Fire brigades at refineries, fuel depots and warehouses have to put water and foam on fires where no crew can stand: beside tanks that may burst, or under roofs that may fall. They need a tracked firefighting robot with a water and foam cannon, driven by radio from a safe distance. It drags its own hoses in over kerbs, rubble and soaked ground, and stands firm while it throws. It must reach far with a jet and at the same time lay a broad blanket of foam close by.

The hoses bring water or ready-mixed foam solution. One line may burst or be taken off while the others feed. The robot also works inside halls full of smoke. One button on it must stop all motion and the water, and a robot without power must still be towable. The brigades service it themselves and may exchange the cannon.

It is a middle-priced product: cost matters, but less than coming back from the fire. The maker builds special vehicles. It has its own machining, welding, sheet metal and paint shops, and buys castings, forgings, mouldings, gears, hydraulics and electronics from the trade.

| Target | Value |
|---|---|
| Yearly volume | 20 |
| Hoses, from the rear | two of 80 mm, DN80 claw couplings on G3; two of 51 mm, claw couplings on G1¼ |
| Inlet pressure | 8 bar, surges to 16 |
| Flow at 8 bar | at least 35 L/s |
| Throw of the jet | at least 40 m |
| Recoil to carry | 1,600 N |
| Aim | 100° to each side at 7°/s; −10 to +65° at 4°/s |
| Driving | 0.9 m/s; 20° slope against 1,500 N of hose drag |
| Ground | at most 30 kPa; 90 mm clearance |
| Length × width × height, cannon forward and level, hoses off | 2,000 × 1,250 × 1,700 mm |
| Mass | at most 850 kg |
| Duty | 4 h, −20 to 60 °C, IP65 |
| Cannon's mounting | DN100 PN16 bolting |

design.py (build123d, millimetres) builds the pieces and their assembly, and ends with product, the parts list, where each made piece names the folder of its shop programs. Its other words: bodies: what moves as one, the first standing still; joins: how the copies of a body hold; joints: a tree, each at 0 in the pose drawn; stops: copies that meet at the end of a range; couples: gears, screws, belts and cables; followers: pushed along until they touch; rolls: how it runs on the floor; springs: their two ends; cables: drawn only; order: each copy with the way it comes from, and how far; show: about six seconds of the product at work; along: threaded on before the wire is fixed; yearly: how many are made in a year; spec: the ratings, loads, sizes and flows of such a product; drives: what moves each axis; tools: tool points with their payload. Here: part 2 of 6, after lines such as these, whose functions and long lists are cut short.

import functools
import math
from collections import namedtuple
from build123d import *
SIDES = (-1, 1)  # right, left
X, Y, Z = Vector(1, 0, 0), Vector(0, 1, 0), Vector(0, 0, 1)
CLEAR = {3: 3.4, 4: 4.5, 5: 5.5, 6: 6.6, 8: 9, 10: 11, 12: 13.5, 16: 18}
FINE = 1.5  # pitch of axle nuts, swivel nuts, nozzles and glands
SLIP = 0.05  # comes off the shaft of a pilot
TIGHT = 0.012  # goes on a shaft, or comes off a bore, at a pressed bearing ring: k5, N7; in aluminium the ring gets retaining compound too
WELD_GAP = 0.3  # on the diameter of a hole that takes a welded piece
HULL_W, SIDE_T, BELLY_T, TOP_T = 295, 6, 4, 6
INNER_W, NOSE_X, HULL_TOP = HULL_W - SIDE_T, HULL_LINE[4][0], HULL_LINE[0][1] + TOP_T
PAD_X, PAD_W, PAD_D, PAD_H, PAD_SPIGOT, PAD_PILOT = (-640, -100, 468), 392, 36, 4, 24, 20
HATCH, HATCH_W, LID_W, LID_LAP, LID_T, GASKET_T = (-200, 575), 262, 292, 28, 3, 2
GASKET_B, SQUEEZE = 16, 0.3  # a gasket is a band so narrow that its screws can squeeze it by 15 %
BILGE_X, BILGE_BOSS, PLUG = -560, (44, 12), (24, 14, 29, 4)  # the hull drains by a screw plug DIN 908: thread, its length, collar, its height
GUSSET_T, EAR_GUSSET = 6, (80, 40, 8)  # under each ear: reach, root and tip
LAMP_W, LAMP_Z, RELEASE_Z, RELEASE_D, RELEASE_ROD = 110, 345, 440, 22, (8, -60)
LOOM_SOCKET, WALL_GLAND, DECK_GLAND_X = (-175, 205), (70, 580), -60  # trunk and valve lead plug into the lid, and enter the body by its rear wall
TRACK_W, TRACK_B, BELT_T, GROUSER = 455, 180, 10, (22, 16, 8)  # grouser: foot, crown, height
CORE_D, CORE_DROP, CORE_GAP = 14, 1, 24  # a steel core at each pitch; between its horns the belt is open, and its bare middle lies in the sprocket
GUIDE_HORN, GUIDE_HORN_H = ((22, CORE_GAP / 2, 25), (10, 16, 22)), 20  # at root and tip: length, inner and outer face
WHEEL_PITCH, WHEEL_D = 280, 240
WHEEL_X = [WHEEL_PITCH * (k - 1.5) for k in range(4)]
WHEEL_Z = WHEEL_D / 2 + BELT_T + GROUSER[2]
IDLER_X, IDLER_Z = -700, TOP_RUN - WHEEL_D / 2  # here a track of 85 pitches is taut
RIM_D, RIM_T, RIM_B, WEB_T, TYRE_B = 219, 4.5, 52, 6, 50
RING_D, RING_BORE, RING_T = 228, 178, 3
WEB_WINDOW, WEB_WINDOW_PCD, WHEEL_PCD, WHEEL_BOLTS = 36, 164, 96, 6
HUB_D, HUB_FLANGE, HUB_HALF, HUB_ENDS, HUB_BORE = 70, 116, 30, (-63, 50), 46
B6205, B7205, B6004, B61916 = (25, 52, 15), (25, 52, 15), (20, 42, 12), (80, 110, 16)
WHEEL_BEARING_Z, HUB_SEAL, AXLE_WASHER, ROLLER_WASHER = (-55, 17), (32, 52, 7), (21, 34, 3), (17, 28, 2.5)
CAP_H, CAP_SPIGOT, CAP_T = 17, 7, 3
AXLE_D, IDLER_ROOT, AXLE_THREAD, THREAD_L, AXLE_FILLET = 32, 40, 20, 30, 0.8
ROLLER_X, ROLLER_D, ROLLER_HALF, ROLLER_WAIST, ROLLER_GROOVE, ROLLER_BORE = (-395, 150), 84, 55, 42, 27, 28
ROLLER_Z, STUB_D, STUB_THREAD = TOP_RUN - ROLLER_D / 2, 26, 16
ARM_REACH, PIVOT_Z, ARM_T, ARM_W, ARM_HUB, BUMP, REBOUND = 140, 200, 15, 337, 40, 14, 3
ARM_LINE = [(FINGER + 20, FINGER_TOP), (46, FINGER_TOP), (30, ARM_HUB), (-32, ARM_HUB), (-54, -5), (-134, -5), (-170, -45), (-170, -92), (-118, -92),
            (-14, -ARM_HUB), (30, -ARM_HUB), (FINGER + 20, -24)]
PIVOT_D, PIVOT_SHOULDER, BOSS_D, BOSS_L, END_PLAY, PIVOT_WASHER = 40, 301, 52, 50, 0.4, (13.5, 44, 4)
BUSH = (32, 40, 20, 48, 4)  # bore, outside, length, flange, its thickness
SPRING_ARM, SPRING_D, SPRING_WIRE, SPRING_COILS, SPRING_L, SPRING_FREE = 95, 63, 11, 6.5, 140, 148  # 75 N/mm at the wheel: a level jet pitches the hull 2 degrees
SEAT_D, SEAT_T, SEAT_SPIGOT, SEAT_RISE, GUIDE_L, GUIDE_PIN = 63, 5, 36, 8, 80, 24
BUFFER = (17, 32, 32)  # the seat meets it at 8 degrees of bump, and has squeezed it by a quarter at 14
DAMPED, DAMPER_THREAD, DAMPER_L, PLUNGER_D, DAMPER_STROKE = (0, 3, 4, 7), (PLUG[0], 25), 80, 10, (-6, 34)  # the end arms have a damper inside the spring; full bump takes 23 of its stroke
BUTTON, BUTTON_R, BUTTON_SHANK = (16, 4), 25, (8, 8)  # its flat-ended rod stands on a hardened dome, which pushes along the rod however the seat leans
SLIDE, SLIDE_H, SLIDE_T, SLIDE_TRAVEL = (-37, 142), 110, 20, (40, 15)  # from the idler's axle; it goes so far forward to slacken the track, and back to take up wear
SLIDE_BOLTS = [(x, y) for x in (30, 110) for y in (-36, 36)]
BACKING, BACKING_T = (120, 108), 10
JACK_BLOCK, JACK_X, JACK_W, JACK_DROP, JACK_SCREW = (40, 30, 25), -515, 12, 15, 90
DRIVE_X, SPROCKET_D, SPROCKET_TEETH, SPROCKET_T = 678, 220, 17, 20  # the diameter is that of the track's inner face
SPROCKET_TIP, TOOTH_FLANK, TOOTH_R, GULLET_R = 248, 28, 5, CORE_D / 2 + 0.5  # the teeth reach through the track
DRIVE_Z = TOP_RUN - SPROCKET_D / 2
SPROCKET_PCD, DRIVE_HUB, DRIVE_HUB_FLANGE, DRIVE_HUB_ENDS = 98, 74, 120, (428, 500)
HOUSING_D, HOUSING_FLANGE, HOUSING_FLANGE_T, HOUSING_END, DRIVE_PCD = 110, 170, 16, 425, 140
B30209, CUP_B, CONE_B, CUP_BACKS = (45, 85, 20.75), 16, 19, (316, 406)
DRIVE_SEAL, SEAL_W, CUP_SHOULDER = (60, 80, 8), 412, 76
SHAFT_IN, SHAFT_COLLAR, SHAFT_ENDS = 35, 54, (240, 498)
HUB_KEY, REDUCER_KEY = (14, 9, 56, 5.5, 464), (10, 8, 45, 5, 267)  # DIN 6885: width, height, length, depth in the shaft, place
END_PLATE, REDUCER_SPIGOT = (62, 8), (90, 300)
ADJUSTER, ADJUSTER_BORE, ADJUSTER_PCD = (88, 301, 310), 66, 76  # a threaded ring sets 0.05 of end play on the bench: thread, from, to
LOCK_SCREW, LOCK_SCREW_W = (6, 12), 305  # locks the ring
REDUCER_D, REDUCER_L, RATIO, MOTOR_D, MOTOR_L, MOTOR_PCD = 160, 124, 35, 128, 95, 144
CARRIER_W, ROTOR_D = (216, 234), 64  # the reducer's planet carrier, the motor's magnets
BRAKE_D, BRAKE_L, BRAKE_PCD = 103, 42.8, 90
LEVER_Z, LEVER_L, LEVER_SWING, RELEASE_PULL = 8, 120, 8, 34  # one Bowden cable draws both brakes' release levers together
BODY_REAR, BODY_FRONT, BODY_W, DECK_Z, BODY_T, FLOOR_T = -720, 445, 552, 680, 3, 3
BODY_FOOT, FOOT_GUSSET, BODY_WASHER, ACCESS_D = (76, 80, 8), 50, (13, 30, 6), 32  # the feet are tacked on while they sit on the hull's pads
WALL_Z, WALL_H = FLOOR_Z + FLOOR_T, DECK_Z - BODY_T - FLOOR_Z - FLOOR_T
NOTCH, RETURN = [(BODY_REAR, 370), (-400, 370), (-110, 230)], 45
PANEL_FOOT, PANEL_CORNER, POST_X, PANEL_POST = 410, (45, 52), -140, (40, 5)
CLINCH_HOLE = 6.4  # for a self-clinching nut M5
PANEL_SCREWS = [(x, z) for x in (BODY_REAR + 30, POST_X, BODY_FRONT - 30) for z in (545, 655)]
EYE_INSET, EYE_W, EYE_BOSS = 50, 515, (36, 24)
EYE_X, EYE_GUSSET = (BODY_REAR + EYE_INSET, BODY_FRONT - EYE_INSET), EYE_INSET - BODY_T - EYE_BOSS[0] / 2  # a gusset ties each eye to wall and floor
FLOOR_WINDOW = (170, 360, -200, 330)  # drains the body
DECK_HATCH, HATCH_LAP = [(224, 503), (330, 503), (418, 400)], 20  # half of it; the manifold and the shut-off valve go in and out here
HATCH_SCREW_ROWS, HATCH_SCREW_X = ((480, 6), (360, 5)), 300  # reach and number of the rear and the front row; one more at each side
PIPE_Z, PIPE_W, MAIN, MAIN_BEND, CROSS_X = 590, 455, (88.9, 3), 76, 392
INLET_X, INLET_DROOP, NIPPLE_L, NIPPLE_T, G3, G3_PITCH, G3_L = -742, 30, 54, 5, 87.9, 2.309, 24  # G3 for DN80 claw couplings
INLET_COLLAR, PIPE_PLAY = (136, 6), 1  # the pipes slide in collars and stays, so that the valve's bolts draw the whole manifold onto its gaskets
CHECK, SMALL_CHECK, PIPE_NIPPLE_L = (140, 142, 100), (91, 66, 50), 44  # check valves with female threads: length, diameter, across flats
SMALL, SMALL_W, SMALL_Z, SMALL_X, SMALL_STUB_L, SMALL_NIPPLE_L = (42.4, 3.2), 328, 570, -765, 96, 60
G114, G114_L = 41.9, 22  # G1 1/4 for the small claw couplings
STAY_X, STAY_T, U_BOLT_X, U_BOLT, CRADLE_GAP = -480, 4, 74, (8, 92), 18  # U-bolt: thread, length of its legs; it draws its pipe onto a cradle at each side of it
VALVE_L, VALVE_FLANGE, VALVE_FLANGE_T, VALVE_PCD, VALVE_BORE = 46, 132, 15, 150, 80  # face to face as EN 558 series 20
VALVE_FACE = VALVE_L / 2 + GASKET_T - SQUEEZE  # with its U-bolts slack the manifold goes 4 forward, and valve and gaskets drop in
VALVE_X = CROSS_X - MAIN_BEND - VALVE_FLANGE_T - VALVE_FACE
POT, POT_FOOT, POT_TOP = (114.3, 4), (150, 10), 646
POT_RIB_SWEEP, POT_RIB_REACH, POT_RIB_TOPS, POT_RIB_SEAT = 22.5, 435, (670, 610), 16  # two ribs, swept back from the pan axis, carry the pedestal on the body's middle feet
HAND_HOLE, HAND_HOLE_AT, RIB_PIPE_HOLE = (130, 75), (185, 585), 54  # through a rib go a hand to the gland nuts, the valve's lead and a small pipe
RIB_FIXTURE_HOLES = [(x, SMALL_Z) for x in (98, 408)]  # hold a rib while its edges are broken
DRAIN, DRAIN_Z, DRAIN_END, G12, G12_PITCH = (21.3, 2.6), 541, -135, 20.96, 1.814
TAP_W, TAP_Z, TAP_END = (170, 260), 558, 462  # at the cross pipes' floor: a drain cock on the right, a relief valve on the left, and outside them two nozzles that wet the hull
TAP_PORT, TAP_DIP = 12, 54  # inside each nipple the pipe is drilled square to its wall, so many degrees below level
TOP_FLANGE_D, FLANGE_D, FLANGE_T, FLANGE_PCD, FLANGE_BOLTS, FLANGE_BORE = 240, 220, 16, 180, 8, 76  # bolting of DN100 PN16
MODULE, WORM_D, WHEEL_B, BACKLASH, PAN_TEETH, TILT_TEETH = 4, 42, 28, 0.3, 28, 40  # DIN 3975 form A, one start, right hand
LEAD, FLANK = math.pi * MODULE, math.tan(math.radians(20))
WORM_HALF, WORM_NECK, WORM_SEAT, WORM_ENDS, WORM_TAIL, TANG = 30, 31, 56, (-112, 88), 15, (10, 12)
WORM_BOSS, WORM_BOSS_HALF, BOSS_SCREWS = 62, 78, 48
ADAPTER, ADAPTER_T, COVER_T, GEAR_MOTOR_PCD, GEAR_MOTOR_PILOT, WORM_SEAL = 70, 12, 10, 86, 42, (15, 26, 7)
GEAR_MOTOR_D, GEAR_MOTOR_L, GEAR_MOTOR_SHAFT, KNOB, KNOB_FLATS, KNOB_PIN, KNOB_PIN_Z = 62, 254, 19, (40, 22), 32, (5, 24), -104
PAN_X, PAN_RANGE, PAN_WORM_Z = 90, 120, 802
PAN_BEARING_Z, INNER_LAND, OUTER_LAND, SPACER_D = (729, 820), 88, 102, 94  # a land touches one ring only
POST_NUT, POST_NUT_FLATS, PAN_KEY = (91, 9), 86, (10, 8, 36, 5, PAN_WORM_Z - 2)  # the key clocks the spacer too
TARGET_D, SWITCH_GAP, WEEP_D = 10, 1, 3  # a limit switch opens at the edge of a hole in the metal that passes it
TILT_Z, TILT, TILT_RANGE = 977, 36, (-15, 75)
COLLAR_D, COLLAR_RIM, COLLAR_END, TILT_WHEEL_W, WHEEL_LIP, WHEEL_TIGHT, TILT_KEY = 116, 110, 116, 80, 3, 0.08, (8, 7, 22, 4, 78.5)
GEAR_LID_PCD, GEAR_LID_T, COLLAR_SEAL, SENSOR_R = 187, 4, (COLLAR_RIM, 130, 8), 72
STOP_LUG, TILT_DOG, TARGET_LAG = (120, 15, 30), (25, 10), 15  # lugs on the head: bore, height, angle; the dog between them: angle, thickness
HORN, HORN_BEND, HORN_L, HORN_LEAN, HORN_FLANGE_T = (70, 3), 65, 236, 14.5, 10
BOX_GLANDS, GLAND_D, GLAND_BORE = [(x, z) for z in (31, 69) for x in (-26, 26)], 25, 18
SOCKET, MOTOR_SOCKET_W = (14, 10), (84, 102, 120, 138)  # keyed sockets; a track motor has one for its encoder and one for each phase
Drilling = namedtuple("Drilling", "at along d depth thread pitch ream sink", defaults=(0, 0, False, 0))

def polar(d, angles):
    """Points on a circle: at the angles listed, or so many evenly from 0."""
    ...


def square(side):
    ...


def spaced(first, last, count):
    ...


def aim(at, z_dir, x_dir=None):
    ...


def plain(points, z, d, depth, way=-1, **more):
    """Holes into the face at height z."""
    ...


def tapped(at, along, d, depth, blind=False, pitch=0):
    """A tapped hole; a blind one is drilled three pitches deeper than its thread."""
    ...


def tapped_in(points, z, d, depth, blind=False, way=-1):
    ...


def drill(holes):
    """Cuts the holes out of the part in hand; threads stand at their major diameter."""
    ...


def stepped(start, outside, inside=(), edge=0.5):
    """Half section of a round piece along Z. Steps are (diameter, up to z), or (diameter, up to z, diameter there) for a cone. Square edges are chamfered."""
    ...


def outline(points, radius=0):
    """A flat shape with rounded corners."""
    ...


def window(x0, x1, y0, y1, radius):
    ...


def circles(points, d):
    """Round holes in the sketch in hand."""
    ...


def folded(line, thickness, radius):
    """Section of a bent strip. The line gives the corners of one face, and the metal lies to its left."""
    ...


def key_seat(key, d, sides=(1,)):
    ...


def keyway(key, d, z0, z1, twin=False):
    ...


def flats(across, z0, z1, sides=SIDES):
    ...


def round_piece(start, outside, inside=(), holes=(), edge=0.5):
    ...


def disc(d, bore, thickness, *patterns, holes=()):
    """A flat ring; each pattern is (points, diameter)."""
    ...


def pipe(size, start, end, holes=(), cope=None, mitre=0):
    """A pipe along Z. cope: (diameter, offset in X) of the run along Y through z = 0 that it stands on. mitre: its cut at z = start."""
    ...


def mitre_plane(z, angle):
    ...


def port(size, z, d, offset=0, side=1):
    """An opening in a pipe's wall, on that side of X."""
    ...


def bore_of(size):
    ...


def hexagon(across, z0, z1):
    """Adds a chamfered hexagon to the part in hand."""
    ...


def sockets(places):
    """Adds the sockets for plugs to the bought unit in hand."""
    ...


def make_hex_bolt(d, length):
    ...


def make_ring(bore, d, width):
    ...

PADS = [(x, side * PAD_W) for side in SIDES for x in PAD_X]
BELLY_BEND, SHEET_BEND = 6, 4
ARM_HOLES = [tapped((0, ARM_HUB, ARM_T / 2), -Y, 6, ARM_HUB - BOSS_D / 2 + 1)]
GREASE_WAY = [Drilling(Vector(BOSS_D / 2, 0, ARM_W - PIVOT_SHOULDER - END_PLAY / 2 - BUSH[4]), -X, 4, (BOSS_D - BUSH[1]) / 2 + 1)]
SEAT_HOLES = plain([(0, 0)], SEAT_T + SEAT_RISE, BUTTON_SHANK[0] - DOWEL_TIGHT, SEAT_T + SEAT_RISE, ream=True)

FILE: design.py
def make_damper_body():
    (d, thread_l), collar = DAMPER_THREAD, PLUG[3]
    with BuildPart() as body:
        revolve(stepped(-DAMPER_L, [(d - 2, -thread_l), (d, 0), (BUFFER[1], collar)], [(0, 5 - DAMPER_L), (PLUNGER_D + 0.1, collar)]), Axis.Z)
        flats(BUFFER[1] - 2, 0, collar)
    return body.part


def make_damper_plunger():
    return round_piece(0, [(PLUNGER_D, DAMPER_L)])


def make_thrust_button():
    (d, high), (shank_d, shank_l) = BUTTON, BUTTON_SHANK
    with BuildPart() as button:
        revolve(stepped(-shank_l, [(shank_d - 1, 0.5 - shank_l, shank_d), (shank_d, 0), (d, high + 1)], edge=0), Axis.Z)
        with Locations((0, 0, high - BUTTON_R)):
            Sphere(BUTTON_R, mode=Mode.INTERSECT)
    return button.part


def make_spring_seat():
    return round_piece(0, [(SEAT_D, SEAT_T), (SEAT_SPIGOT, SEAT_T + SEAT_RISE)], holes=SEAT_HOLES)


def make_wheel_spring():
    return make_ring(SPRING_D - 2 * SPRING_WIRE, SPRING_D, SPRING_L)


def make_bump_stop():
    return make_ring(*BUFFER)


def make_wheel_arm():
    with BuildPart() as arm:
        with BuildSketch():
            add(outline(ARM_LINE, 14))
            circles([(0, 0)], BOSS_D + WELD_GAP)
            circles([(-ARM_REACH, WHEEL_Z - PIVOT_Z)], AXLE_D + WELD_GAP)
        extrude(amount=ARM_T)
        drill(ARM_HOLES)
    return arm.part


def make_arm_boss():
    return round_piece(0, [(BOSS_D, BOSS_L)], [(BUSH[1], BOSS_L)], GREASE_WAY)


def make_arm_bush():
    bore, d, length, flange, thickness = BUSH
    return round_piece(0, [(flange, thickness), (d, length)], [(bore, length)], edge=0.3)


AXLE_NUT_Z = WHEEL_BEARING_Z[1] + B6205[2]
AXLE_END, STUB_END = AXLE_NUT_Z + THREAD_L, ROLLER_HALF + 25


def axle(root, *thicker):
    """A wheel's axle, from the middle of the track; its root lies that far from the centre plane."""
    with BuildPart() as shaft:
        revolve(stepped(root - TRACK_W, [*thicker, (AXLE_D, WHEEL_BEARING_Z[0]), (B6205[0], AXLE_NUT_Z - 3), (AXLE_THREAD, AXLE_END)], edge=1), Axis.Z)
        fillet(shaft.edges().filter_by(GeomType.CIRCLE).sort_by_distance((B6205[0] / 2, 0, WHEEL_BEARING_Z[0]))[0], AXLE_FILLET)
    return shaft.part


def make_wheel_axle():
    return axle(ARM_W - ARM_T / 2)


def make_idler_axle():
    return axle(HULL_W + 3, (IDLER_ROOT, HUB_ENDS[0] - 3))


def make_idler_slide():
    with BuildPart() as slide:
        with BuildSketch():
            add(window(*SLIDE, -SLIDE_H / 2, SLIDE_H / 2, 10))
            circles([(0, 0)], IDLER_ROOT + WELD_GAP)
            with Locations(*[(x + (SLIDE_TRAVEL[1] - SLIDE_TRAVEL[0]) / 2, y) for x, y in SLIDE_BOLTS]):
                SlotCenterToCenter(sum(SLIDE_TRAVEL), CLEAR[12] + 1, mode=Mode.SUBTRACT)
        extrude(amount=SLIDE_T)
    return slide.part


BACKING_HOLES = tapped_in(SLIDE_BOLTS, BACKING_T, 12, BACKING_T)


def make_backing_plate():
    middle = sum(x for x, _ in SLIDE_BOLTS) / 4
    with BuildPart() as plate:
        extrude(window(middle - BACKING[0] / 2, middle + BACKING[0] / 2, -BACKING[1] / 2, BACKING[1] / 2, 8), BACKING_T)
        drill(BACKING_HOLES)
    return plate.part


JACK_HOLES = tapped_in([(0, JACK_W - JACK_BLOCK[1] / 2)], JACK_BLOCK[2], 12, JACK_BLOCK[2])


def make_jack_block():
    with BuildPart() as block:
        Box(*JACK_BLOCK, align=(Align.CENTER, Align.CENTER, Align.MIN))
        drill(JACK_HOLES)
    return block.part


# Wheels and tracks; a wheel's origin is the middle of the track

HUB_HOLES = plain(polar(WHEEL_PCD, WHEEL_BOLTS), HUB_HALF, CLEAR[6], 2 * HUB_HALF)
WEB_HOLES = tapped_in(polar(WHEEL_PCD, WHEEL_BOLTS), WEB_T, 6, WEB_T)
WEB_D = RIM_D - 2 * RIM_T - WELD_GAP
WEB_WINDOWS = (polar(WEB_WINDOW_PCD, [30 + 60 * k for k in range(WHEEL_BOLTS)]), WEB_WINDOW)


def make_wheel_hub():
    inner, outer = WHEEL_BEARING_Z
    return round_piece(HUB_ENDS[0], [(HUB_D - 0.2, -HUB_HALF), (HUB_FLANGE, HUB_HALF), (HUB_D - 0.2, HUB_ENDS[1])],
                       [(B6205[1] - TIGHT, inner + B6205[2]), (HUB_BORE, outer), (B6205[1] - TIGHT, HUB_ENDS[1])], HUB_HOLES)


def make_wheel_spacer():
    length = WHEEL_BEARING_Z[1] - WHEEL_BEARING_Z[0] - B6205[2]
    return round_piece(0, [(AXLE_D, length)], [(B6205[0] + 1, length)])


def make_hub_cap():
    return round_piece(-CAP_SPIGOT, [(B6205[1] + 0.08, 0), (HUB_D - 10, CAP_T), (B6205[1], CAP_H, B6205[1] - 4)], [(B6205[1] - 10, CAP_H - CAP_T), (0, CAP_H)])


def make_outer_web():
    return disc(WEB_D, HUB_D + 0.2, WEB_T, WEB_WINDOWS, (polar(WHEEL_PCD, WHEEL_BOLTS), CLEAR[6]))


def make_inner_web():
    return disc(WEB_D, HUB_D + 0.2, WEB_T, WEB_WINDOWS, holes=WEB_HOLES)


def make_wheel_rim():
    return pipe((RIM_D, RIM_T), 0, RIM_B)


def make_rim_ring():
    return disc(RING_D, RING_BORE, RING_T)


def make_tyre():
    with BuildPart() as tyre:
        revolve(stepped(-TYRE_B / 2, [(WHEEL_D, TYRE_B / 2)], [(RIM_D + 0.1, TYRE_B / 2)], 0), Axis.Z)
        fillet(tyre.edges().filter_by(GeomType.CIRCLE).sort_by(SortBy.RADIUS)[-2:], 3)
    return tyre.part


def make_return_roller():
    seat = ROLLER_HALF - B6004[2]
    return round_piece(-ROLLER_HALF, [(ROLLER_D, -ROLLER_GROOVE), (ROLLER_WAIST, ROLLER_GROOVE), (ROLLER_D, ROLLER_HALF)],
                       [(B6004[1] - TIGHT, -seat), (37, 2 - seat), (ROLLER_BORE, seat - 2), (37, seat), (B6004[1] - TIGHT, ROLLER_HALF)])


def make_roller_spacer():
    seat = ROLLER_HALF - B6004[2]
    return round_piece(-seat, [(STUB_D, seat)], [(B6004[0] + 1, seat)])


def make_roller_stub():
    return round_piece(INNER_W - TRACK_W, [(STUB_D, -ROLLER_HALF), (B6004[0], ROLLER_HALF - 3), (STUB_THREAD, STUB_END)], edge=1)


def track_loop(offset):
    """The track's line round sprocket, idler and road wheels, so far outside its inner face."""
    wheels = [(Vector(DRIVE_X, DRIVE_Z), SPROCKET_D / 2), (Vector(IDLER_X, IDLER_Z), WHEEL_D / 2),
              (Vector(WHEEL_X[0], WHEEL_Z), WHEEL_D / 2), (Vector(WHEEL_X[-1], WHEEL_Z), WHEEL_D / 2)]
    pairs = list(zip(wheels, wheels[1:] + wheels[:1]))
    angles = [math.atan2((b - a).Y, (b - a).X) - math.acos((r - s) / (b - a).length) for (a, r), (b, s) in pairs]
    normals = [Vector(math.cos(a), math.sin(a)) for a in angles]
    edges = []
    for ((a, r), (b, s)), here, then in zip(pairs, normals, normals[1:] + normals[:1]):
        edges.append(Edge.make_line(a + here * (r + offset), b + here * (s + offset)))
        edges.append(Edge.make_three_point_arc(*(b + n * (s + offset) for n in (here, (here + then).normalized(), then))))
    return edges


def along_track():
    """A place on the track's inner face at each pitch of its cords, with its Y outward."""
    edges, places = track_loop(BELT_T / 2), []
    length = sum(edge.length for edge in edges)
    count = round(length / (math.pi * (SPROCKET_D + BELT_T) / SPROCKET_TEETH))
    for k in range(count):
        run = k * length / count
        for edge in edges:
            if run <= edge.length:
                way = edge % (run / edge.length)
                places.append(Location(edge @ (run / edge.length), (0, 0, math.degrees(math.atan2(-way.Y, -way.X)))) * Pos(0, -BELT_T / 2))
                break
            run -= edge.length
    return places


def track_core():
    """What shows of a steel core: the bar across the belt's opening, and its two guide horns."""
    (foot, crown, high), ((root_l, root_in, root_out), (tip_l, tip_in, tip_out)) = GROUSER, GUIDE_HORN
    with BuildPart() as core:
        with BuildSketch(Plane.YZ):
            Polygon((1, root_in), (1, root_out), (-GUIDE_HORN_H, tip_out), (-GUIDE_HORN_H, tip_in), align=None)
        extrude(amount=root_l / 2, both=True)
        with BuildSketch():
            Polygon((-root_l / 2, 1), (-tip_l / 2, -GUIDE_HORN_H), (tip_l / 2, -GUIDE_HORN_H), (root_l / 2, 1), align=None)
        extrude(amount=root_out, mode=Mode.INTERSECT)
        mirror(about=Plane.XY)
        with BuildSketch():
            Polygon((-CORE_D / 2, -CORE_DROP), (CORE_D / 2, -CORE_DROP), (foot / 2, BELT_T - 2), (crown / 2, BELT_T + high), (-crown / 2, BELT_T + high), (-foot / 2, BELT_T - 2), align=None)
            with Locations((0, -CORE_DROP)):
                Circle(CORE_D / 2)
        extrude(amount=tip_in, both=True)
    return core.part


def make_track():
    (foot, crown, high), core = GROUSER, track_core()
    with BuildPart() as track:
        with BuildSketch(Plane.XY.offset(CORE_GAP / 2)):
            add(Face(Wire(track_loop(BELT_T))))
            add(Face(Wire(track_loop(0))), mode=Mode.SUBTRACT)
            with Locations(*along_track()):
                Polygon((-foot / 2, BELT_T - 2), (foot / 2, BELT_T - 2), (crown / 2, BELT_T + high), (-crown / 2, BELT_T + high), align=None)
        extrude(amount=(TRACK_B - CORE_GAP) / 2)
        mirror(about=Plane.XY)
        with Locations(*along_track()):
            add(core)
    return track.part


# Track drive; along Z, distances from the centre plane

def make_sprocket():
    tip, floor, flank = SPROCKET_TIP / 2, (SPROCKET_D - CORE_D) / 2 - CORE_DROP, math.radians(TOOTH_FLANK)
    apex = floor + GULLET_R - GULLET_R / math.sin(flank)
    with BuildPart() as sprocket:
        with BuildSketch() as shape:
            Circle(tip)
            with PolarLocations(0, SPROCKET_TEETH, start_angle=90):
                Polygon((apex, 0), *[(tip, side * (tip - apex) * math.tan(flank)) for side in SIDES], align=None, mode=Mode.SUBTRACT)
            fillet([v for v in shape.vertices() if Vector(v).length < floor], GULLET_R)
            fillet([v for v in shape.edges().filter_by(GeomType.LINE).vertices() if Vector(v).length > tip - 1], TOOTH_R)
            circles([(0, 0)], DRIVE_HUB + 0.3)
            circles(polar(SPROCKET_PCD, 6), CLEAR[10])
        extrude(amount=SPROCKET_T)
    return sprocket.part


SPROCKET_W = TRACK_W - SPROCKET_T / 2
DRIVE_HUB_HOLES = tapped_in(polar(SPROCKET_PCD, 6), SPROCKET_W + SPROCKET_T, 10, 20, True, 1)
HOUSING_HOLES = plain(polar(DRIVE_PCD, 6), HULL_W, CLEAR[10], HOUSING_FLANGE_T, 1)
LOCK_SCREW_R = ADJUSTER[0] / 2 + LOCK_SCREW[1]
LOCK_HOLES = [Drilling(Vector(0, HOUSING_FLANGE / 2, LOCK_SCREW_W), -Y, CLEAR[6], HOUSING_FLANGE / 2 - LOCK_SCREW_R), tapped((0, LOCK_SCREW_R, LOCK_SCREW_W), -Y, 6, LOCK_SCREW[1] + 1)]
ADJUSTER_HOLES = plain(polar(ADJUSTER_PCD, 4), ADJUSTER[1], 5, 6, 1)  # for a pin spanner
SHAFT_HOLES = tapped_in([(0, 0)], SHAFT_ENDS[1], 16, 30, blind=True)
SLEEVE_W = CUP_BACKS[1] - B30209[2] + CONE_B
MOTOR_W = INNER_W - REDUCER_L


def make_sprocket_hub():
    with BuildPart() as hub:
        revolve(stepped(DRIVE_HUB_ENDS[0], [(DRIVE_HUB, SPROCKET_W + SPROCKET_T), (DRIVE_HUB_FLANGE, DRIVE_HUB_ENDS[1])], [(B30209[0] + SLIP, DRIVE_HUB_ENDS[1])], 1), Axis.Z)
        keyway(HUB_KEY, B30209[0], *DRIVE_HUB_ENDS)
        drill(DRIVE_HUB_HOLES)
    return hub.part


def make_drive_housing():
    (thread_d, start, _), (inner, outer), cup = ADJUSTER, CUP_BACKS, B30209[1]
    bores = [(REDUCER_SPIGOT[0], start), (thread_d, inner - 2), (thread_d - FINE, inner, cup), (cup, outer), (CUP_SHOULDER, SEAL_W), (DRIVE_SEAL[1], HOUSING_END)]
    return round_piece(HULL_W, [(HOUSING_FLANGE, HULL_W + HOUSING_FLANGE_T), (HOUSING_D, HOUSING_END)], bores, HOUSING_HOLES + LOCK_HOLES, 1)


def make_sprocket_shaft():
    bore, _, width = B30209
    with BuildPart() as shaft:
        revolve(stepped(SHAFT_ENDS[0], [(SHAFT_IN - 0.02, CUP_BACKS[0]), (bore + TIGHT, CUP_BACKS[0] + width), (SHAFT_COLLAR, CUP_BACKS[1] - width), (bore + TIGHT, SHAFT_ENDS[1])], edge=1), Axis.Z)
        key_seat(HUB_KEY, bore)
        key_seat(REDUCER_KEY, SHAFT_IN)
        drill(SHAFT_HOLES)
    return shaft.part


def make_seal_sleeve():
    return round_piece(SLEEVE_W, [(SHAFT_COLLAR, CUP_BACKS[1] + 3), (DRIVE_SEAL[0], DRIVE_HUB_ENDS[0])], [(B30209[0] + SLIP, DRIVE_HUB_ENDS[0])])


def make_end_plate():
    return disc(END_PLATE[0], CLEAR[16], END_PLATE[1])


def make_adjusting_ring():
    d, start, end = ADJUSTER
    return round_piece(start, [(d, end), (B30209[1] - 0.5, CUP_BACKS[0])], [(ADJUSTER_BORE, CUP_BACKS[0])], ADJUSTER_HOLES)


def make_taper_cup():
    return round_piece(0, [(B30209[1], CUP_B)], [(69.2, CUP_B, 77.7)], edge=0)


def make_taper_cone():
    bore, _, width = B30209
    return round_piece(width - CONE_B, [(56, 3), (70.6, CUP_B + 2, 78.6), (62, width)], [(bore, width)], edge=0)


def keyed_shaft(d, key, z0, z1):
    """A length of motor shaft with its key, to be added to the part in hand or cut out of it."""
    with BuildSketch(Plane.XY.offset(z0)) as section:
        Circle(d / 2)
        add(window(0, d / 2 + key * 0.4, -key / 2, key / 2, 0))
    return extrude(section.sketch, z1 - z0, mode=Mode.PRIVATE)


REDUCER_HOLES = tapped_in(polar(DRIVE_PCD, 6), INNER_W, 10, 22) + tapped_in(polar(MOTOR_PCD, (45, 135, 225, 315)), MOTOR_W, 8, 16, way=1)
MOTOR_SOCKETS = [aim((-MOTOR_D / 2, 0, w), -X) for w in MOTOR_SOCKET_W]
MOTOR_HOLES = tapped_in(polar(BRAKE_PCD, 3), MOTOR_W - MOTOR_L, 5, 10, way=1)


def make_reducer_case():
    return round_piece(MOTOR_W, [(REDUCER_D, MOTOR_W + 24), (REDUCER_D - 16, INNER_W - 28), (REDUCER_D, INNER_W), (REDUCER_SPIGOT[0] - SLIP, REDUCER_SPIGOT[1])],
                       [(80, MOTOR_W + 5), (40.2, CARRIER_W[0] - 0.1), (96.2, CARRIER_W[1] + 0.1), (60.2, 297), (72, REDUCER_SPIGOT[1])], REDUCER_HOLES)


def make_reducer_output():
    with BuildPart() as output:
        revolve(stepped(CARRIER_W[0], [(96, CARRIER_W[1]), (60, 297)], [(40.2, CARRIER_W[1] - 4), (0, SHAFT_ENDS[0] - 2), (SHAFT_IN, 297)]), Axis.Z)
        keyway(REDUCER_KEY, SHAFT_IN, SHAFT_ENDS[0] - 2, 297)
    return output.part


def make_reducer_input():
    with BuildPart() as sleeve:
        revolve(stepped(MOTOR_W + 6, [(40, CARRIER_W[1] - 4.1)]), Axis.Z)
        add(keyed_shaft(19, 6, MOTOR_W, MOTOR_W + 42), mode=Mode.SUBTRACT)
    return sleeve.part


def make_motor_stator():
    back = MOTOR_W - MOTOR_L
    with BuildPart() as stator:
        revolve(stepped(back, [(MOTOR_D, MOTOR_W - 10), (REDUCER_D, MOTOR_W), (80 - SLIP, MOTOR_W + 4)], [(25.2, back + 17.9), (ROTOR_D + 1, MOTOR_W - 17.9), (25.2, MOTOR_W + 4)], 1), Axis.Z)
        sockets(MOTOR_SOCKETS)
        drill(MOTOR_HOLES + plain(polar(MOTOR_PCD, (45, 135, 225, 315)), MOTOR_W, CLEAR[8], 10))
    return stator.part


def make_motor_rotor():
    back = MOTOR_W - MOTOR_L
    with BuildPart() as rotor:
        revolve(stepped(back + 1, [(25, back + 18), (ROTOR_D, MOTOR_W - 18), (25, MOTOR_W + 4)]), Axis.Z)
        add([keyed_shaft(19, 6, MOTOR_W + 4, MOTOR_W + 40), keyed_shaft(14, 5, back - 22, back + 1)])
    return rotor.part


def make_brake_body():
    with BuildPart() as body:
        revolve(stepped(0, [(BRAKE_D, BRAKE_L)], [(81, 7), (31, BRAKE_L)]), Axis.Z)
        drill(plain(polar(BRAKE_PCD, 3), BRAKE_L, 5.3, BRAKE_L) + [Drilling(Vector(side * BRAKE_D / 2, 0, LEVER_Z), X * -side, 6.1, 3.2) for side in SIDES])
    return body.part


def make_brake_rotor():
    with BuildPart() as rotor:
        revolve(stepped(0.25, [(79, 6.75), (30, 20)]), Axis.Z)
        add(keyed_shaft(14, 5, 0, 21), mode=Mode.SUBTRACT)
    return rotor.part


def make_brake_lever():
    """The stirrup of a hand release; it swings about X, and its stem points along Y."""
    with BuildPart() as lever:
        with BuildSketch():
            Circle(BRAKE_D / 2 + 7)
            add(window(-7, 7, 0, LEVER_L + 8, 3))
            circles([(0, 0)], BRAKE_D + 6)
            add(window(-BRAKE_D, BRAKE_D, -BRAKE_D, -6, 0), mode=Mode.SUBTRACT)
            circles([(0, LEVER_L)], 2.2)
        extrude(amount=4, both=True)
        add([aim((0, 0, 0), X * side) * round_piece(BRAKE_D / 2 - 3.1, [(6, BRAKE_D / 2 + 5)]) for side in SIDES])
    return lever.part


RELEASE_PORT = [tapped((RELEASE_D / 2, 0, RELEASE_ROD[1] + 5), -X, 8, (RELEASE_D - RELEASE_ROD[0]) / 2 + 1, pitch=1)]  # a switch sees the rod's end while the handle is home


def make_release_body():
    d, end = RELEASE_ROD
    return round_piece(end - 10, [(RELEASE_D, 0), (RELEASE_D + 10, 8)], [(5, end), (d + 0.1, 8)], RELEASE_PORT)


def make_release_handle():
    with BuildPart() as handle:
        revolve(stepped(RELEASE_ROD[1], [(RELEASE_ROD[0], 32)]), Axis.Z)
        extrude(Plane.XZ * window(-38, 38, 30, 46, 6), 7, both=True)
    return handle.part


# Body

def deck_outline():
    half = [(BODY_FRONT, BODY_W), (BODY_REAR, BODY_W), *NOTCH]
    return outline(half + [(x, -y) for x, y in half[::-1]], SHEET_BEND + BODY_T)


EYES = [(x, side * EYE_W) for side in SIDES for x in EYE_X]
DECK_PLUGS = [(x, y) for x, y in PADS if x < BODY_FRONT]  # a socket reaches the body's bolts through the deck, and the valve's through the front wall
VALVE_POINTS = polar(VALVE_PCD, (45, 135, 225, 315))
U_BOLT_LEGS = [(0, side * (MAIN[0] + U_BOLT[0]) / 2) for side in SIDES]
HATCH_LINE = DECK_HATCH + [(x, -y) for x, y in DECK_HATCH[::-1]]
HATCH_SCREWS = [(x, y) for x, (reach, count) in zip((DECK_HATCH[0][0] - HATCH_LAP / 2, DECK_HATCH[-1][0] + HATCH_LAP / 2), HATCH_SCREW_ROWS) for y in spaced(-reach, reach, count)] + [
    (HATCH_SCREW_X, side * (DECK_HATCH[0][1] + HATCH_LAP / 2)) for side in SIDES]


def make_body_floor():
    with BuildPart() as floor:
        with BuildSketch():
            add(deck_outline())
            add(window(*FLOOR_WINDOW, 15), mode=Mode.SUBTRACT)
            with Locations(*[(PAD_X[-1], side * PAD_W) for side in SIDES]):
                RectangleRounded(*BODY_FOOT[:2], 8)
            circles(PADS, CLEAR[12] + 1)
            circles([(U_BOLT_X, side * PIPE_W + y) for side in SIDES for _, y in U_BOLT_LEGS], CLEAR[8])
        extrude(amount=FLOOR_T)
    return floor.part


def make_body_foot():
    with BuildPart() as foot:
        with BuildSketch():
            add(window(-BODY_FOOT[0] / 2, BODY_FOOT[0] / 2, NOTCH[0][1] - PAD_W, BODY_FOOT[1] / 2, 8))
            circles([(0, 0)], PAD_PILOT + 0.5)
        extrude(amount=BODY_FOOT[2])
    return foot.part


def make_foot_gusset():
    with BuildPart() as gusset:
        extrude(outline([(0, 0), (FOOT_GUSSET, 0), (GUSSET_T, WALL_H), (0, WALL_H)]), GUSSET_T)
    return gusset.part


def make_deck():
    with BuildPart() as deck:
        with BuildSketch():
            add(deck_outline())
            circles([(PAN_X, 0)], FLANGE_D + 4)
            circles(EYES, CLEAR[16])
            circles(DECK_PLUGS, ACCESS_D)
            circles([(DECK_GLAND_X, 0)], GLAND_D + 0.3)
            add(outline(HATCH_LINE, 3), mode=Mode.SUBTRACT)
            circles(HATCH_SCREWS, CLINCH_HOLE)
        extrude(amount=BODY_T)
    return deck.part


def make_deck_hatch():
    with BuildPart() as hatch:
        with BuildSketch():
            add(outline(HATCH_LINE))
            offset(amount=HATCH_LAP)
            circles(HATCH_SCREWS, CLEAR[6])
        extrude(amount=BODY_T)
    return hatch.part


def panel_holes(x, sides):
    return [Drilling(Vector(x, side * BODY_W, z - WALL_Z), Y * -side, CLINCH_HOLE, BODY_T) for side in sides for at, z in PANEL_SCREWS if at == x]


def wall_line(side):
    return [(x, side * y) for x, y in [(BODY_REAR + RETURN, BODY_W), (BODY_REAR, BODY_W), *NOTCH]][::side]


def side_wall(side):
    """End and inner wall of a side box."""
    (x0, y0), (x1, y1) = NOTCH[1:]
    slant = Vector(x1 - x0, side * (y1 - y0)).normalized()
    crossing = Vector(x0, side * y0, SMALL_Z - WALL_Z) + slant * ((y0 + BODY_T / 2 - SMALL_W) / abs(slant.Y))
    with BuildPart() as wall:
        extrude(folded(wall_line(side), BODY_T, SHEET_BEND), WALL_H)
        drill([Drilling(Vector(BODY_REAR, side * PIPE_W, PIPE_Z - WALL_Z), X, MAIN[0] + 7, BODY_T)] + panel_holes(PANEL_SCREWS[0][0], [side]))
        with BuildSketch(Plane(crossing, x_dir=slant, z_dir=slant.cross(Z))):
            SlotOverall(SMALL[0] / abs(slant.Y) + 16, SMALL[0] + 3)
        extrude(amount=2 * BODY_T, both=True, mode=Mode.SUBTRACT)
    return wall.part


def make_right_wall():
    return side_wall(-1)


def make_left_wall():
    return side_wall(1)


FRONT_LINE = [(BODY_FRONT - RETURN, -BODY_W), (BODY_FRONT, -BODY_W), (BODY_FRONT, BODY_W), (BODY_FRONT - RETURN, BODY_W)]
FRONT_HOLES = panel_holes(PANEL_SCREWS[-1][0], SIDES)
FRONT_OPENINGS = ([Drilling(Vector(BODY_FRONT, y, PIPE_Z + z - WALL_Z), -X, ACCESS_D, BODY_T) for y, z in VALVE_POINTS]
                  + [Drilling(Vector(BODY_FRONT, side * w, TAP_Z - WALL_Z), -X, DRAIN[0] + 4, BODY_T) for side in SIDES for w in TAP_W])
POST_HOLES = tapped_in([(0, z) for x, z in PANEL_SCREWS if x == POST_X], PANEL_POST[1], 5, PANEL_POST[1])
EYE_HOLES = tapped_in([(0, 0)], EYE_BOSS[1], 16, EYE_BOSS[1])


def make_front_wall():
    with BuildPart() as wall:
        extrude(folded(FRONT_LINE, BODY_T, SHEET_BEND), WALL_H)
        drill(FRONT_HOLES + FRONT_OPENINGS)
    return wall.part


def make_rear_wall():
    with BuildPart() as wall:
        with BuildSketch():
            add(window(-NOTCH[2][1], NOTCH[2][1], WALL_Z, WALL_Z + WALL_H, 0))
            circles([(0, DRAIN_Z)], DRAIN[0] + 1)
            circles([(side * WALL_GLAND[0], WALL_GLAND[1]) for side in SIDES], GLAND_D + 0.3)
        extrude(amount=BODY_T)
    return wall.part


def make_panel_post():
    with BuildPart() as post:
        extrude(window(-PANEL_POST[0] / 2, PANEL_POST[0] / 2, WALL_Z, WALL_Z + WALL_H, 0), PANEL_POST[1])
        drill(POST_HOLES)
    return post.part


def make_side_panel():
    run, rise = PANEL_CORNER
    with BuildPart() as panel:
        with BuildSketch():
            add(outline([(BODY_REAR, DECK_Z), (BODY_REAR, PANEL_FOOT + rise), (BODY_REAR + run, PANEL_FOOT),
                         (BODY_FRONT - run, PANEL_FOOT), (BODY_FRONT, PANEL_FOOT + rise), (BODY_FRONT, DECK_Z)], 3))
            circles(PANEL_SCREWS, CLEAR[6])
        extrude(amount=BODY_T)
    return panel.part


def make_eye_gusset():
    with BuildPart() as gusset:
        extrude(window(0, EYE_GUSSET, 0, WALL_H, 0), GUSSET_T)
    return gusset.part


def make_eye_boss():
    return round_piece(0, [EYE_BOSS], holes=EYE_HOLES)


# Manifold

def make_pipe_nipple():
    return round_piece(0, [(MAIN[0], PIPE_NIPPLE_L - G3_L - 6), (G3, PIPE_NIPPLE_L)], [(MAIN[0] - 2 * NIPPLE_T, PIPE_NIPPLE_L)])


def make_inlet_nipple():
    with BuildPart() as nipple:
        revolve(stepped(-MAIN[0], [(MAIN[0], NIPPLE_L - G3_L - 6), (G3, NIPPLE_L)], [(MAIN[0] - 2 * NIPPLE_T, NIPPLE_L)], 1), Axis.Z)
        split(bisect_by=mitre_plane(0, INLET_DROOP / 2))
    return nipple.part


def make_inlet_collar():
    return disc(INLET_COLLAR[0], MAIN[0] + PIPE_PLAY, INLET_COLLAR[1])


CHECK_X, SMALL_CHECK_X = CROSS_X - MAIN_BEND - PIPE_NIPPLE_L + G3_L, CROSS_X - SMALL_STUB_L + G114_L  # the check valves' front ends

SIDE_PIPE_X, SMALL_PIPE_X = CHECK_X - CHECK[0] + G3_L - PIPE_NIPPLE_L, SMALL_CHECK_X - SMALL_CHECK[0] + G114_L - SMALL_NIPPLE_L


def make_side_pipe():
    return pipe(MAIN, 0, SIDE_PIPE_X - INLET_X, mitre=INLET_DROOP / 2)


CROSS_PORTS = [[port(MAIN, side * SMALL_W, 32, SMALL_Z - PIPE_Z)] for side in SIDES]
TAP_WAY = -X.rotate(Axis.Z, TAP_DIP)
TAP_PORTS = [[Drilling(TAP_WAY * MAIN[0] / 2 + Z * side * w, -TAP_WAY, TAP_PORT, 2 * MAIN[1]) for w in TAP_W] for side in SIDES]
POT_PORTS = [port(POT, PIPE_Z, 80)]
POT_DRAIN = [Drilling(Vector(-POT[0] / 2, 0, DRAIN_Z), X, DRAIN[0] + 0.2, 2 * POT[1])]
POT_STUB = (MAIN, 34, VALVE_X - VALVE_FACE - VALVE_FLANGE_T - PAN_X, (POT[0], 0))  # a coped pipe: size, start, end, run
TAP_PIPE = (DRAIN, 18, TAP_END - CROSS_X, (MAIN[0], PIPE_Z - TAP_Z))  # its saddle ends in a blunt toe, which the weld fills
SMALL_STUB = (SMALL, 16, SMALL_STUB_L, (MAIN[0], PIPE_Z - SMALL_Z))


def coped(size, start, end, run, holes=()):
    return pipe(size, start, end, holes, run)


def make_right_cross_pipe():
    return pipe(MAIN, MAIN_BEND - PIPE_W, -MAIN_BEND, CROSS_PORTS[0] + TAP_PORTS[0])


def make_left_cross_pipe():
    return pipe(MAIN, MAIN_BEND, PIPE_W - MAIN_BEND, CROSS_PORTS[1] + TAP_PORTS[1])


def make_tee():
    with BuildPart() as tee:
        for d, mode in ((MAIN[0], Mode.ADD), (bore_of(MAIN), Mode.SUBTRACT)):
            Cylinder(d / 2, 2 * MAIN_BEND, mode=mode)
            with Locations(aim((0, 0, 0), X, Y)):
                Cylinder(d / 2 - 0.2, MAIN_BEND, align=(Align.CENTER, Align.CENTER, Align.MIN), mode=mode)
    return tee.part


def make_pot_stub():
    return coped(*POT_STUB)


def make_small_pipe():
    return pipe(SMALL, SMALL_X + SMALL_NIPPLE_L, SMALL_PIPE_X)


DRAIN_L = PAN_X - bore_of(POT) / 2 + 2 - DRAIN_END


def make_small_nipple():
    return round_piece(0, [(SMALL[0], SMALL_NIPPLE_L - G114_L - 6), (G114, SMALL_NIPPLE_L)], [(bore_of(SMALL), SMALL_NIPPLE_L)])


def make_drain_pipe():
    return round_piece(0, [(DRAIN[0], DRAIN_L - 20), (G12, DRAIN_L)], [(bore_of(DRAIN), DRAIN_L)])


def coped_nipple(size, start, end, run, thread_d, thread_l):
    with BuildPart() as nipple:
        revolve(stepped(start, [(size[0], end - thread_l), (thread_d, end)], [(bore_of(size), end)]), Axis.Z)
        with Locations((run[1], 0, 0)):
            Cylinder(run[0] / 2, run[0], rotation=(90, 0, 0), mode=Mode.SUBTRACT)
    return nipple.part


def make_manifold_nipple():
    return coped_nipple(*TAP_PIPE, G12, 20)


def make_small_stub():
    return coped_nipple(*SMALL_STUB, G114, G114_L + 6)


VALVE_FLANGE_HOLES = plain(VALVE_POINTS, VALVE_FLANGE_T, CLEAR[10], VALVE_FLANGE_T)
POT_FLANGE_HOLES = tapped_in(VALVE_POINTS, VALVE_FLANGE_T, 10, VALVE_FLANGE_T)


def square_flange(holes):
    with BuildPart() as flange:
        with BuildSketch():
            RectangleRounded(VALVE_FLANGE, VALVE_FLANGE, 12)
            circles([(0, 0)], VALVE_BORE + 2)
        extrude(amount=VALVE_FLANGE_T)
        drill(holes)
    return flange.part


def make_valve_flange():
    return square_flange(VALVE_FLANGE_HOLES)


def make_pot_flange():
    return square_flange(POT_FLANGE_HOLES)


def make_valve_gasket():
    outside = VALVE_PCD - 10.2  # the bolts centre it
    return disc(outside, outside - 2 * GASKET_B, GASKET_T)


def make_pot():
    return pipe(POT, WALL_Z + POT_FOOT[1], POT_TOP, POT_PORTS + POT_DRAIN)


def make_pot_foot():
    return disc(POT_FOOT[0], 0, POT_FOOT[1])


POT_RIB_WAYS = [(Y * side).rotate(Axis.Z, side * POT_RIB_SWEEP) for side in SIDES]


def make_pedestal_rib():
    """Its X runs out from the pan axis. The top flange sits in its step, and the corner below is cut away for a flange bolt's tip."""
    root, rim, (high, low) = POT_FOOT[0] / 2, TOP_FLANGE_D / 2, POT_RIB_TOPS
    corner = rim - POT_RIB_SEAT - root
    with BuildPart() as rib:
        with BuildSketch():
            add(outline([(root, WALL_Z), (POT_RIB_REACH, WALL_Z), (POT_RIB_REACH, low), (rim, high), (rim, POT_TOP), (root + corner, POT_TOP), (root, POT_TOP - corner)]))
            with Locations(HAND_HOLE_AT):
                SlotOverall(*HAND_HOLE, mode=Mode.SUBTRACT)
            circles([(SMALL_W / math.cos(math.radians(POT_RIB_SWEEP)), SMALL_Z)], RIB_PIPE_HOLE)
            circles(RIB_FIXTURE_HOLES, CLEAR[6])
        extrude(amount=GUSSET_T)
    return rib.part


FLANGE_Z = DECK_Z - FLANGE_T
FLANGE_POINTS = polar(FLANGE_PCD, [360 * (k + 0.5) / FLANGE_BOLTS for k in range(FLANGE_BOLTS)])
TOP_FLANGE_HOLES = tapped_in(FLANGE_POINTS, FLANGE_Z - GASKET_T, 16, FLANGE_T) + [Drilling(Vector(0, TOP_FLANGE_D / 2, FLANGE_Z + 3), -Y, 6, 14)]  # the last drains the recess


def make_top_flange():
    return round_piece(POT_TOP, [(TOP_FLANGE_D, DECK_Z - BODY_T)], [(FLANGE_BORE, FLANGE_Z - GASKET_T), (FLANGE_D + 0.4, DECK_Z - BODY_T)], TOP_FLANGE_HOLES, 1)


def make_flange_gasket():
    return disc(FLANGE_D, FLANGE_BORE, GASKET_T, (FLANGE_POINTS, CLEAR[16]))


def make_pipe_stay():
    with BuildPart() as stay:
        with BuildSketch():
            add(window(-30, NOTCH[0][1] - SMALL_W, -32, 32, 4))
            circles([(0, 0)], SMALL[0] + PIPE_PLAY)
        extrude(amount=STAY_T)
    return stay.part


def make_pipe_cradle():
    with BuildPart() as cradle:
        with BuildSketch():
            add(window(-50, 50, WALL_Z - PIPE_Z, -20, 2))
            circles([(0, 0)], MAIN[0])
        extrude(amount=STAY_T)
    return cradle.part


def make_u_bolt():
    d, leg = U_BOLT
    with BuildPart() as bolt:
        with BuildSketch():
            with Locations(U_BOLT_LEGS[1]):
                Circle(d / 2)
        revolve(axis=Axis.X, revolution_arc=180)
        with Locations(*U_BOLT_LEGS):
            Cylinder(d / 2, leg, align=(Align.CENTER, Align.CENTER, Align.MAX))
    return bolt.part


def make_check_valve(size, thread_d, depth, bore):
    """Its sprung disc is not drawn"""
    length, d, across = size
    neck, cone = across - 2, 0.2 * length
    with BuildPart() as valve:
        revolve(stepped(depth - 1, [(neck, depth + cone, d), (d, length - depth - cone), (d, length - depth + 1, neck)], edge=0), Axis.Z)
        hexagon(across, 0, depth)
        hexagon(across, length - depth, length)
        revolve(stepped(0, [(thread_d, depth), (bore, length - depth), (thread_d, length)], edge=0), Axis.Z, mode=Mode.SUBTRACT)
    return valve.part


def claws(d, z, start):
    """The two lugs of a claw coupling, added to the part in hand."""
    for angle in (start, start + 180):
        revolve(Rot(0, 0, angle) * stepped(z, [(1.1 * d, z + 0.17 * d)], [(0.9 * d, z + 0.17 * d)], 2), Axis.Z, 32)


def make_coupling_head(d, thread, depth, bore):
    """The half of a claw coupling that is screwed on an inlet, whose end lies at z = 0."""
    with BuildPart() as head:
        revolve(stepped(-depth, [(0.88 * d, -2), (d, 0.2 * d)], [(thread, 0), (bore, 0.2 * d)], 1.5), Axis.Z)
        claws(d, 0.03 * d, 20)
    return head.part


def make_coupling_tail(d, hose, bore):
    """The half on the hose, with the shell that two bolts clamp round it."""
    sleeve = [(hose + 10, 0.6 * d), (hose + 4, 0.64 * d), (hose + 10, 0.8 * d), (hose + 4, 0.84 * d), (hose + 10, d)]
    ear, bolt = hose / 2 + 17, make_hex_bolt(6, 22)
    with BuildPart() as tail:
        revolve(stepped(0.2 * d, [(d, 0.4 * d), (0.86 * d, 0.45 * d), *sleeve], [(bore, d)], 1.2), Axis.Z)
        claws(d, 0.2 * d, 110)
        for side in SIDES:
            extrude(Plane.YZ * window(side * hose / 2, side * ear, 0.52 * d, 0.92 * d, 3), 8, both=True)
            add(aim((-8, side * (ear - 6), 0.72 * d), -X) * bolt)
    return tail.part


def make_valve_body():
    with BuildPart() as body:  # the bolts centre it; its actuator lies along X
        Cylinder(VALVE_PCD / 2 - 5.1, VALVE_L)
        with Locations(aim((60, 0, 0), X)):
            Cylinder(18, 50, align=(Align.CENTER, Align.CENTER, Align.MIN))
        extrude(window(110, 240, -55, 55, 14), 42, both=True)
        Cylinder(VALVE_BORE / 2, VALVE_L, mode=Mode.SUBTRACT)
        drill([Drilling(Vector(-55, 0, 0), X, 12.1, 165)])
    return body.part


def make_valve_disc():
    with BuildPart() as vane:  # drawn shut
        Cylinder(VALVE_BORE / 2 - 0.2, 3)
        with Locations(aim((-54, 0, 0), X)):
            Cylinder(6, 160, align=(Align.CENTER, Align.CENTER, Align.MIN))
    return vane.part


def make_cock_body():
    with BuildPart() as body:
        hexagon(27, -13, 40)
        drill([Drilling(Vector(0, 0, -13), Z, G12, 13), Drilling(Vector(0, 0, 0), Z, 10, 40), Drilling(Vector(16, 0, 18), -X, 16.1, 25)])
    return body.part


def make_cock_plug():
    with BuildPart() as plug:  # drawn shut
        revolve(stepped(-8.9, [(16, 24)]), Axis.Z)
        extrude(Pos(0, 0, 19) * window(-8, 38, -5, 5, 3), 5)
        drill([Drilling(Vector(-8, 0, 0), X, 10, 16)])
    return plug.part


def make_relief_valve():
    with BuildPart() as valve:  # it blows off toward -X
        hexagon(27, -13, 14)
        revolve(stepped(14, [(25, 52), (18, 62)]), Axis.Z)
        drill([Drilling(Vector(0, 0, -13), Z, G12, 13), Drilling(Vector(0, 0, 0), Z, 10, 12), Drilling(Vector(-12.5, 0, 24), X, 10, 16)])
    return valve.part


def make_cooling_nozzle():
    with BuildPart() as nozzle:  # its jet strikes the slanted face of a notch, and fans out toward -X
        hexagon(27, -13, 8)
        revolve(stepped(8, [(20, 32)]), Axis.Z)
        extrude(Plane.XZ * outline([(-12, 14), (4, 14), (-12, 30)]), 12, both=True, mode=Mode.SUBTRACT)
        drill([Drilling(Vector(0, 0, -13), Z, G12, 13), Drilling(Vector(0, 0, 0), Z, 2.5, 14)])
    return nozzle.part


# Worm sets; along the worm, Z points to the motor and X to the wheel

WORM_HOLES = [Drilling(Vector(WORM_TAIL / 2, 0, KNOB_PIN_Z), -X, KNOB_PIN[0], WORM_TAIL)]
KNOB_HOLES = [Drilling(Vector(KNOB_PIN[1] / 2, 0, KNOB_PIN_Z), -X, *KNOB_PIN)]
WORM_OUT = WORM_SEAT + B7205[2]
BOSS_POINTS, GEAR_MOTOR_POINTS = square(BOSS_SCREWS), polar(GEAR_MOTOR_PCD, (45, 135, 225, 315))
MOTOR_FACE = WORM_BOSS_HALF + ADAPTER_T
GROOVE_ROOT = LEAD / 2 - 2.5 * MODULE * FLANK


def make_worm():
    tip, root = WORM_D / 2 + MODULE, WORM_D / 2 - 1.25 * MODULE
    flare = (tip + 1 - root) * FLANK + GROOVE_ROOT / 2
    with BuildPart() as groove:
        with BuildSketch(Plane.XZ):
            Polygon((root, -GROOVE_ROOT / 2), (tip + 1, -flare), (tip + 1, flare), (root, GROOVE_ROOT / 2), align=None)
        sweep(path=Edge.make_helix(LEAD, LEAD, root), is_frenet=True)
    with BuildPart() as worm:
        revolve(stepped(WORM_ENDS[0], [(WORM_TAIL - SLIP, -WORM_OUT - 1), (B7205[0] + TIGHT, -WORM_SEAT), (WORM_NECK, -WORM_HALF), (2 * tip, WORM_HALF),
                                       (WORM_NECK, WORM_SEAT), (B7205[0] + TIGHT, WORM_ENDS[1])]), Axis.Z)
        for turn in range(-4, 4):
            add(Pos(0, 0, turn * LEAD) * groove.part, mode=Mode.SUBTRACT)
        with Locations((0, 0, WORM_ENDS[1])):
            Box(TANG[0], 2 * B7205[0], 2 * TANG[1], mode=Mode.SUBTRACT)
        drill(WORM_HOLES)
    return worm.part


def flank_point(teeth, side, z, depth):
    """The point of a wheel's flank that the worm touches, z from the wheel's middle. The gap lies on X; depth runs from 0 at the rim to 1 at the flank's foot."""
    pitch, worm = MODULE * teeth / 2, WORM_D / 2
    rim, foot = worm - 1.6 * MODULE, math.sqrt((worm + 1.25 * MODULE) ** 2 - z ** 2)
    h = rim + (foot - rim) * depth  # from the worm's axis
    r, rise = math.hypot(h, z), LEAD / (2 * math.pi)
    along = side * (LEAD / 4 + BACKLASH / 2 - (r - worm) * FLANK) + rise * math.atan2(z, h)
    contact = (h - worm) / (side * FLANK * h / r + rise * z / r ** 2)
    return Vector(pitch + worm - h, contact, z).rotate(Axis.Z, math.degrees((along - contact) / pitch))


def gap_floor(teeth, z):
    return (MODULE * teeth + WORM_D) / 2 - math.sqrt((WORM_D / 2 + 1.25 * MODULE) ** 2 - z ** 2) - 0.5


def gap_section(teeth, z):
    flanks = [[flank_point(teeth, side, z, depth) for depth in spaced(0, 1, 6)] for side in SIDES]
    floor = [Vector(gap_floor(teeth, z), flank[-1].Y, z) for flank in flanks]
    with BuildLine() as rim:
        for flank in flanks:
            Spline(*flank)
        Polyline(flanks[0][-1], *floor, flanks[1][-1])
        Line(flanks[1][0], flanks[0][0])
    return Face(rim.wire())


def worm_wheel(teeth, bores, boss, key, holes=(), twin=False):
    """Its throat wraps round the worm, and its flanks are the worm's envelope: they touch along lines."""
    sections = [gap_section(teeth, z) for z in spaced(-WHEEL_B / 2 - 0.5, WHEEL_B / 2 + 0.5, 7)]
    with BuildPart() as gap:
        loft(sections)
    with BuildPart() as wheel:
        revolve(stepped(-WHEEL_B / 2, [(MODULE * (teeth + 3), WHEEL_B / 2), *boss], bores), Axis.Z)
        Torus((MODULE * teeth + WORM_D) / 2, WORM_D / 2 - MODULE, mode=Mode.SUBTRACT)
        for first in (0, 1):
            with PolarLocations(0, teeth // 2, 360 * first / teeth):
                add(gap.part, mode=Mode.SUBTRACT)
        keyway(key, round(bores[0][0]), -WHEEL_B, WHEEL_B, twin)
        if holes:
            drill(holes)
    return wheel.part


PAN_WHEEL_TOP = PAN_BEARING_Z[1] - PAN_WORM_Z
TARGET_EDGE = math.degrees(math.asin(TARGET_D / 2 / SENSOR_R))
SENSOR_POINTS = polar(2 * SENSOR_R, [end + side * TARGET_EDGE - TARGET_LAG for side, end in zip(SIDES, TILT_RANGE)])
TARGET_HOLES = plain(polar(2 * SENSOR_R - 4, [90 + HORN_LEAN + TARGET_LAG]), WHEEL_B / 2, TARGET_D, 4)


def make_pan_wheel():
    return worm_wheel(PAN_TEETH, [(B61916[0] + SLIP, PAN_WHEEL_TOP)], [(INNER_LAND, PAN_WHEEL_TOP)], PAN_KEY)


def make_tilt_wheel():
    return worm_wheel(TILT_TEETH, [(COLLAR_D, WHEEL_B / 2 - WHEEL_LIP), (COLLAR_RIM + 1, WHEEL_B / 2)], [], TILT_KEY, TARGET_HOLES, twin=True)
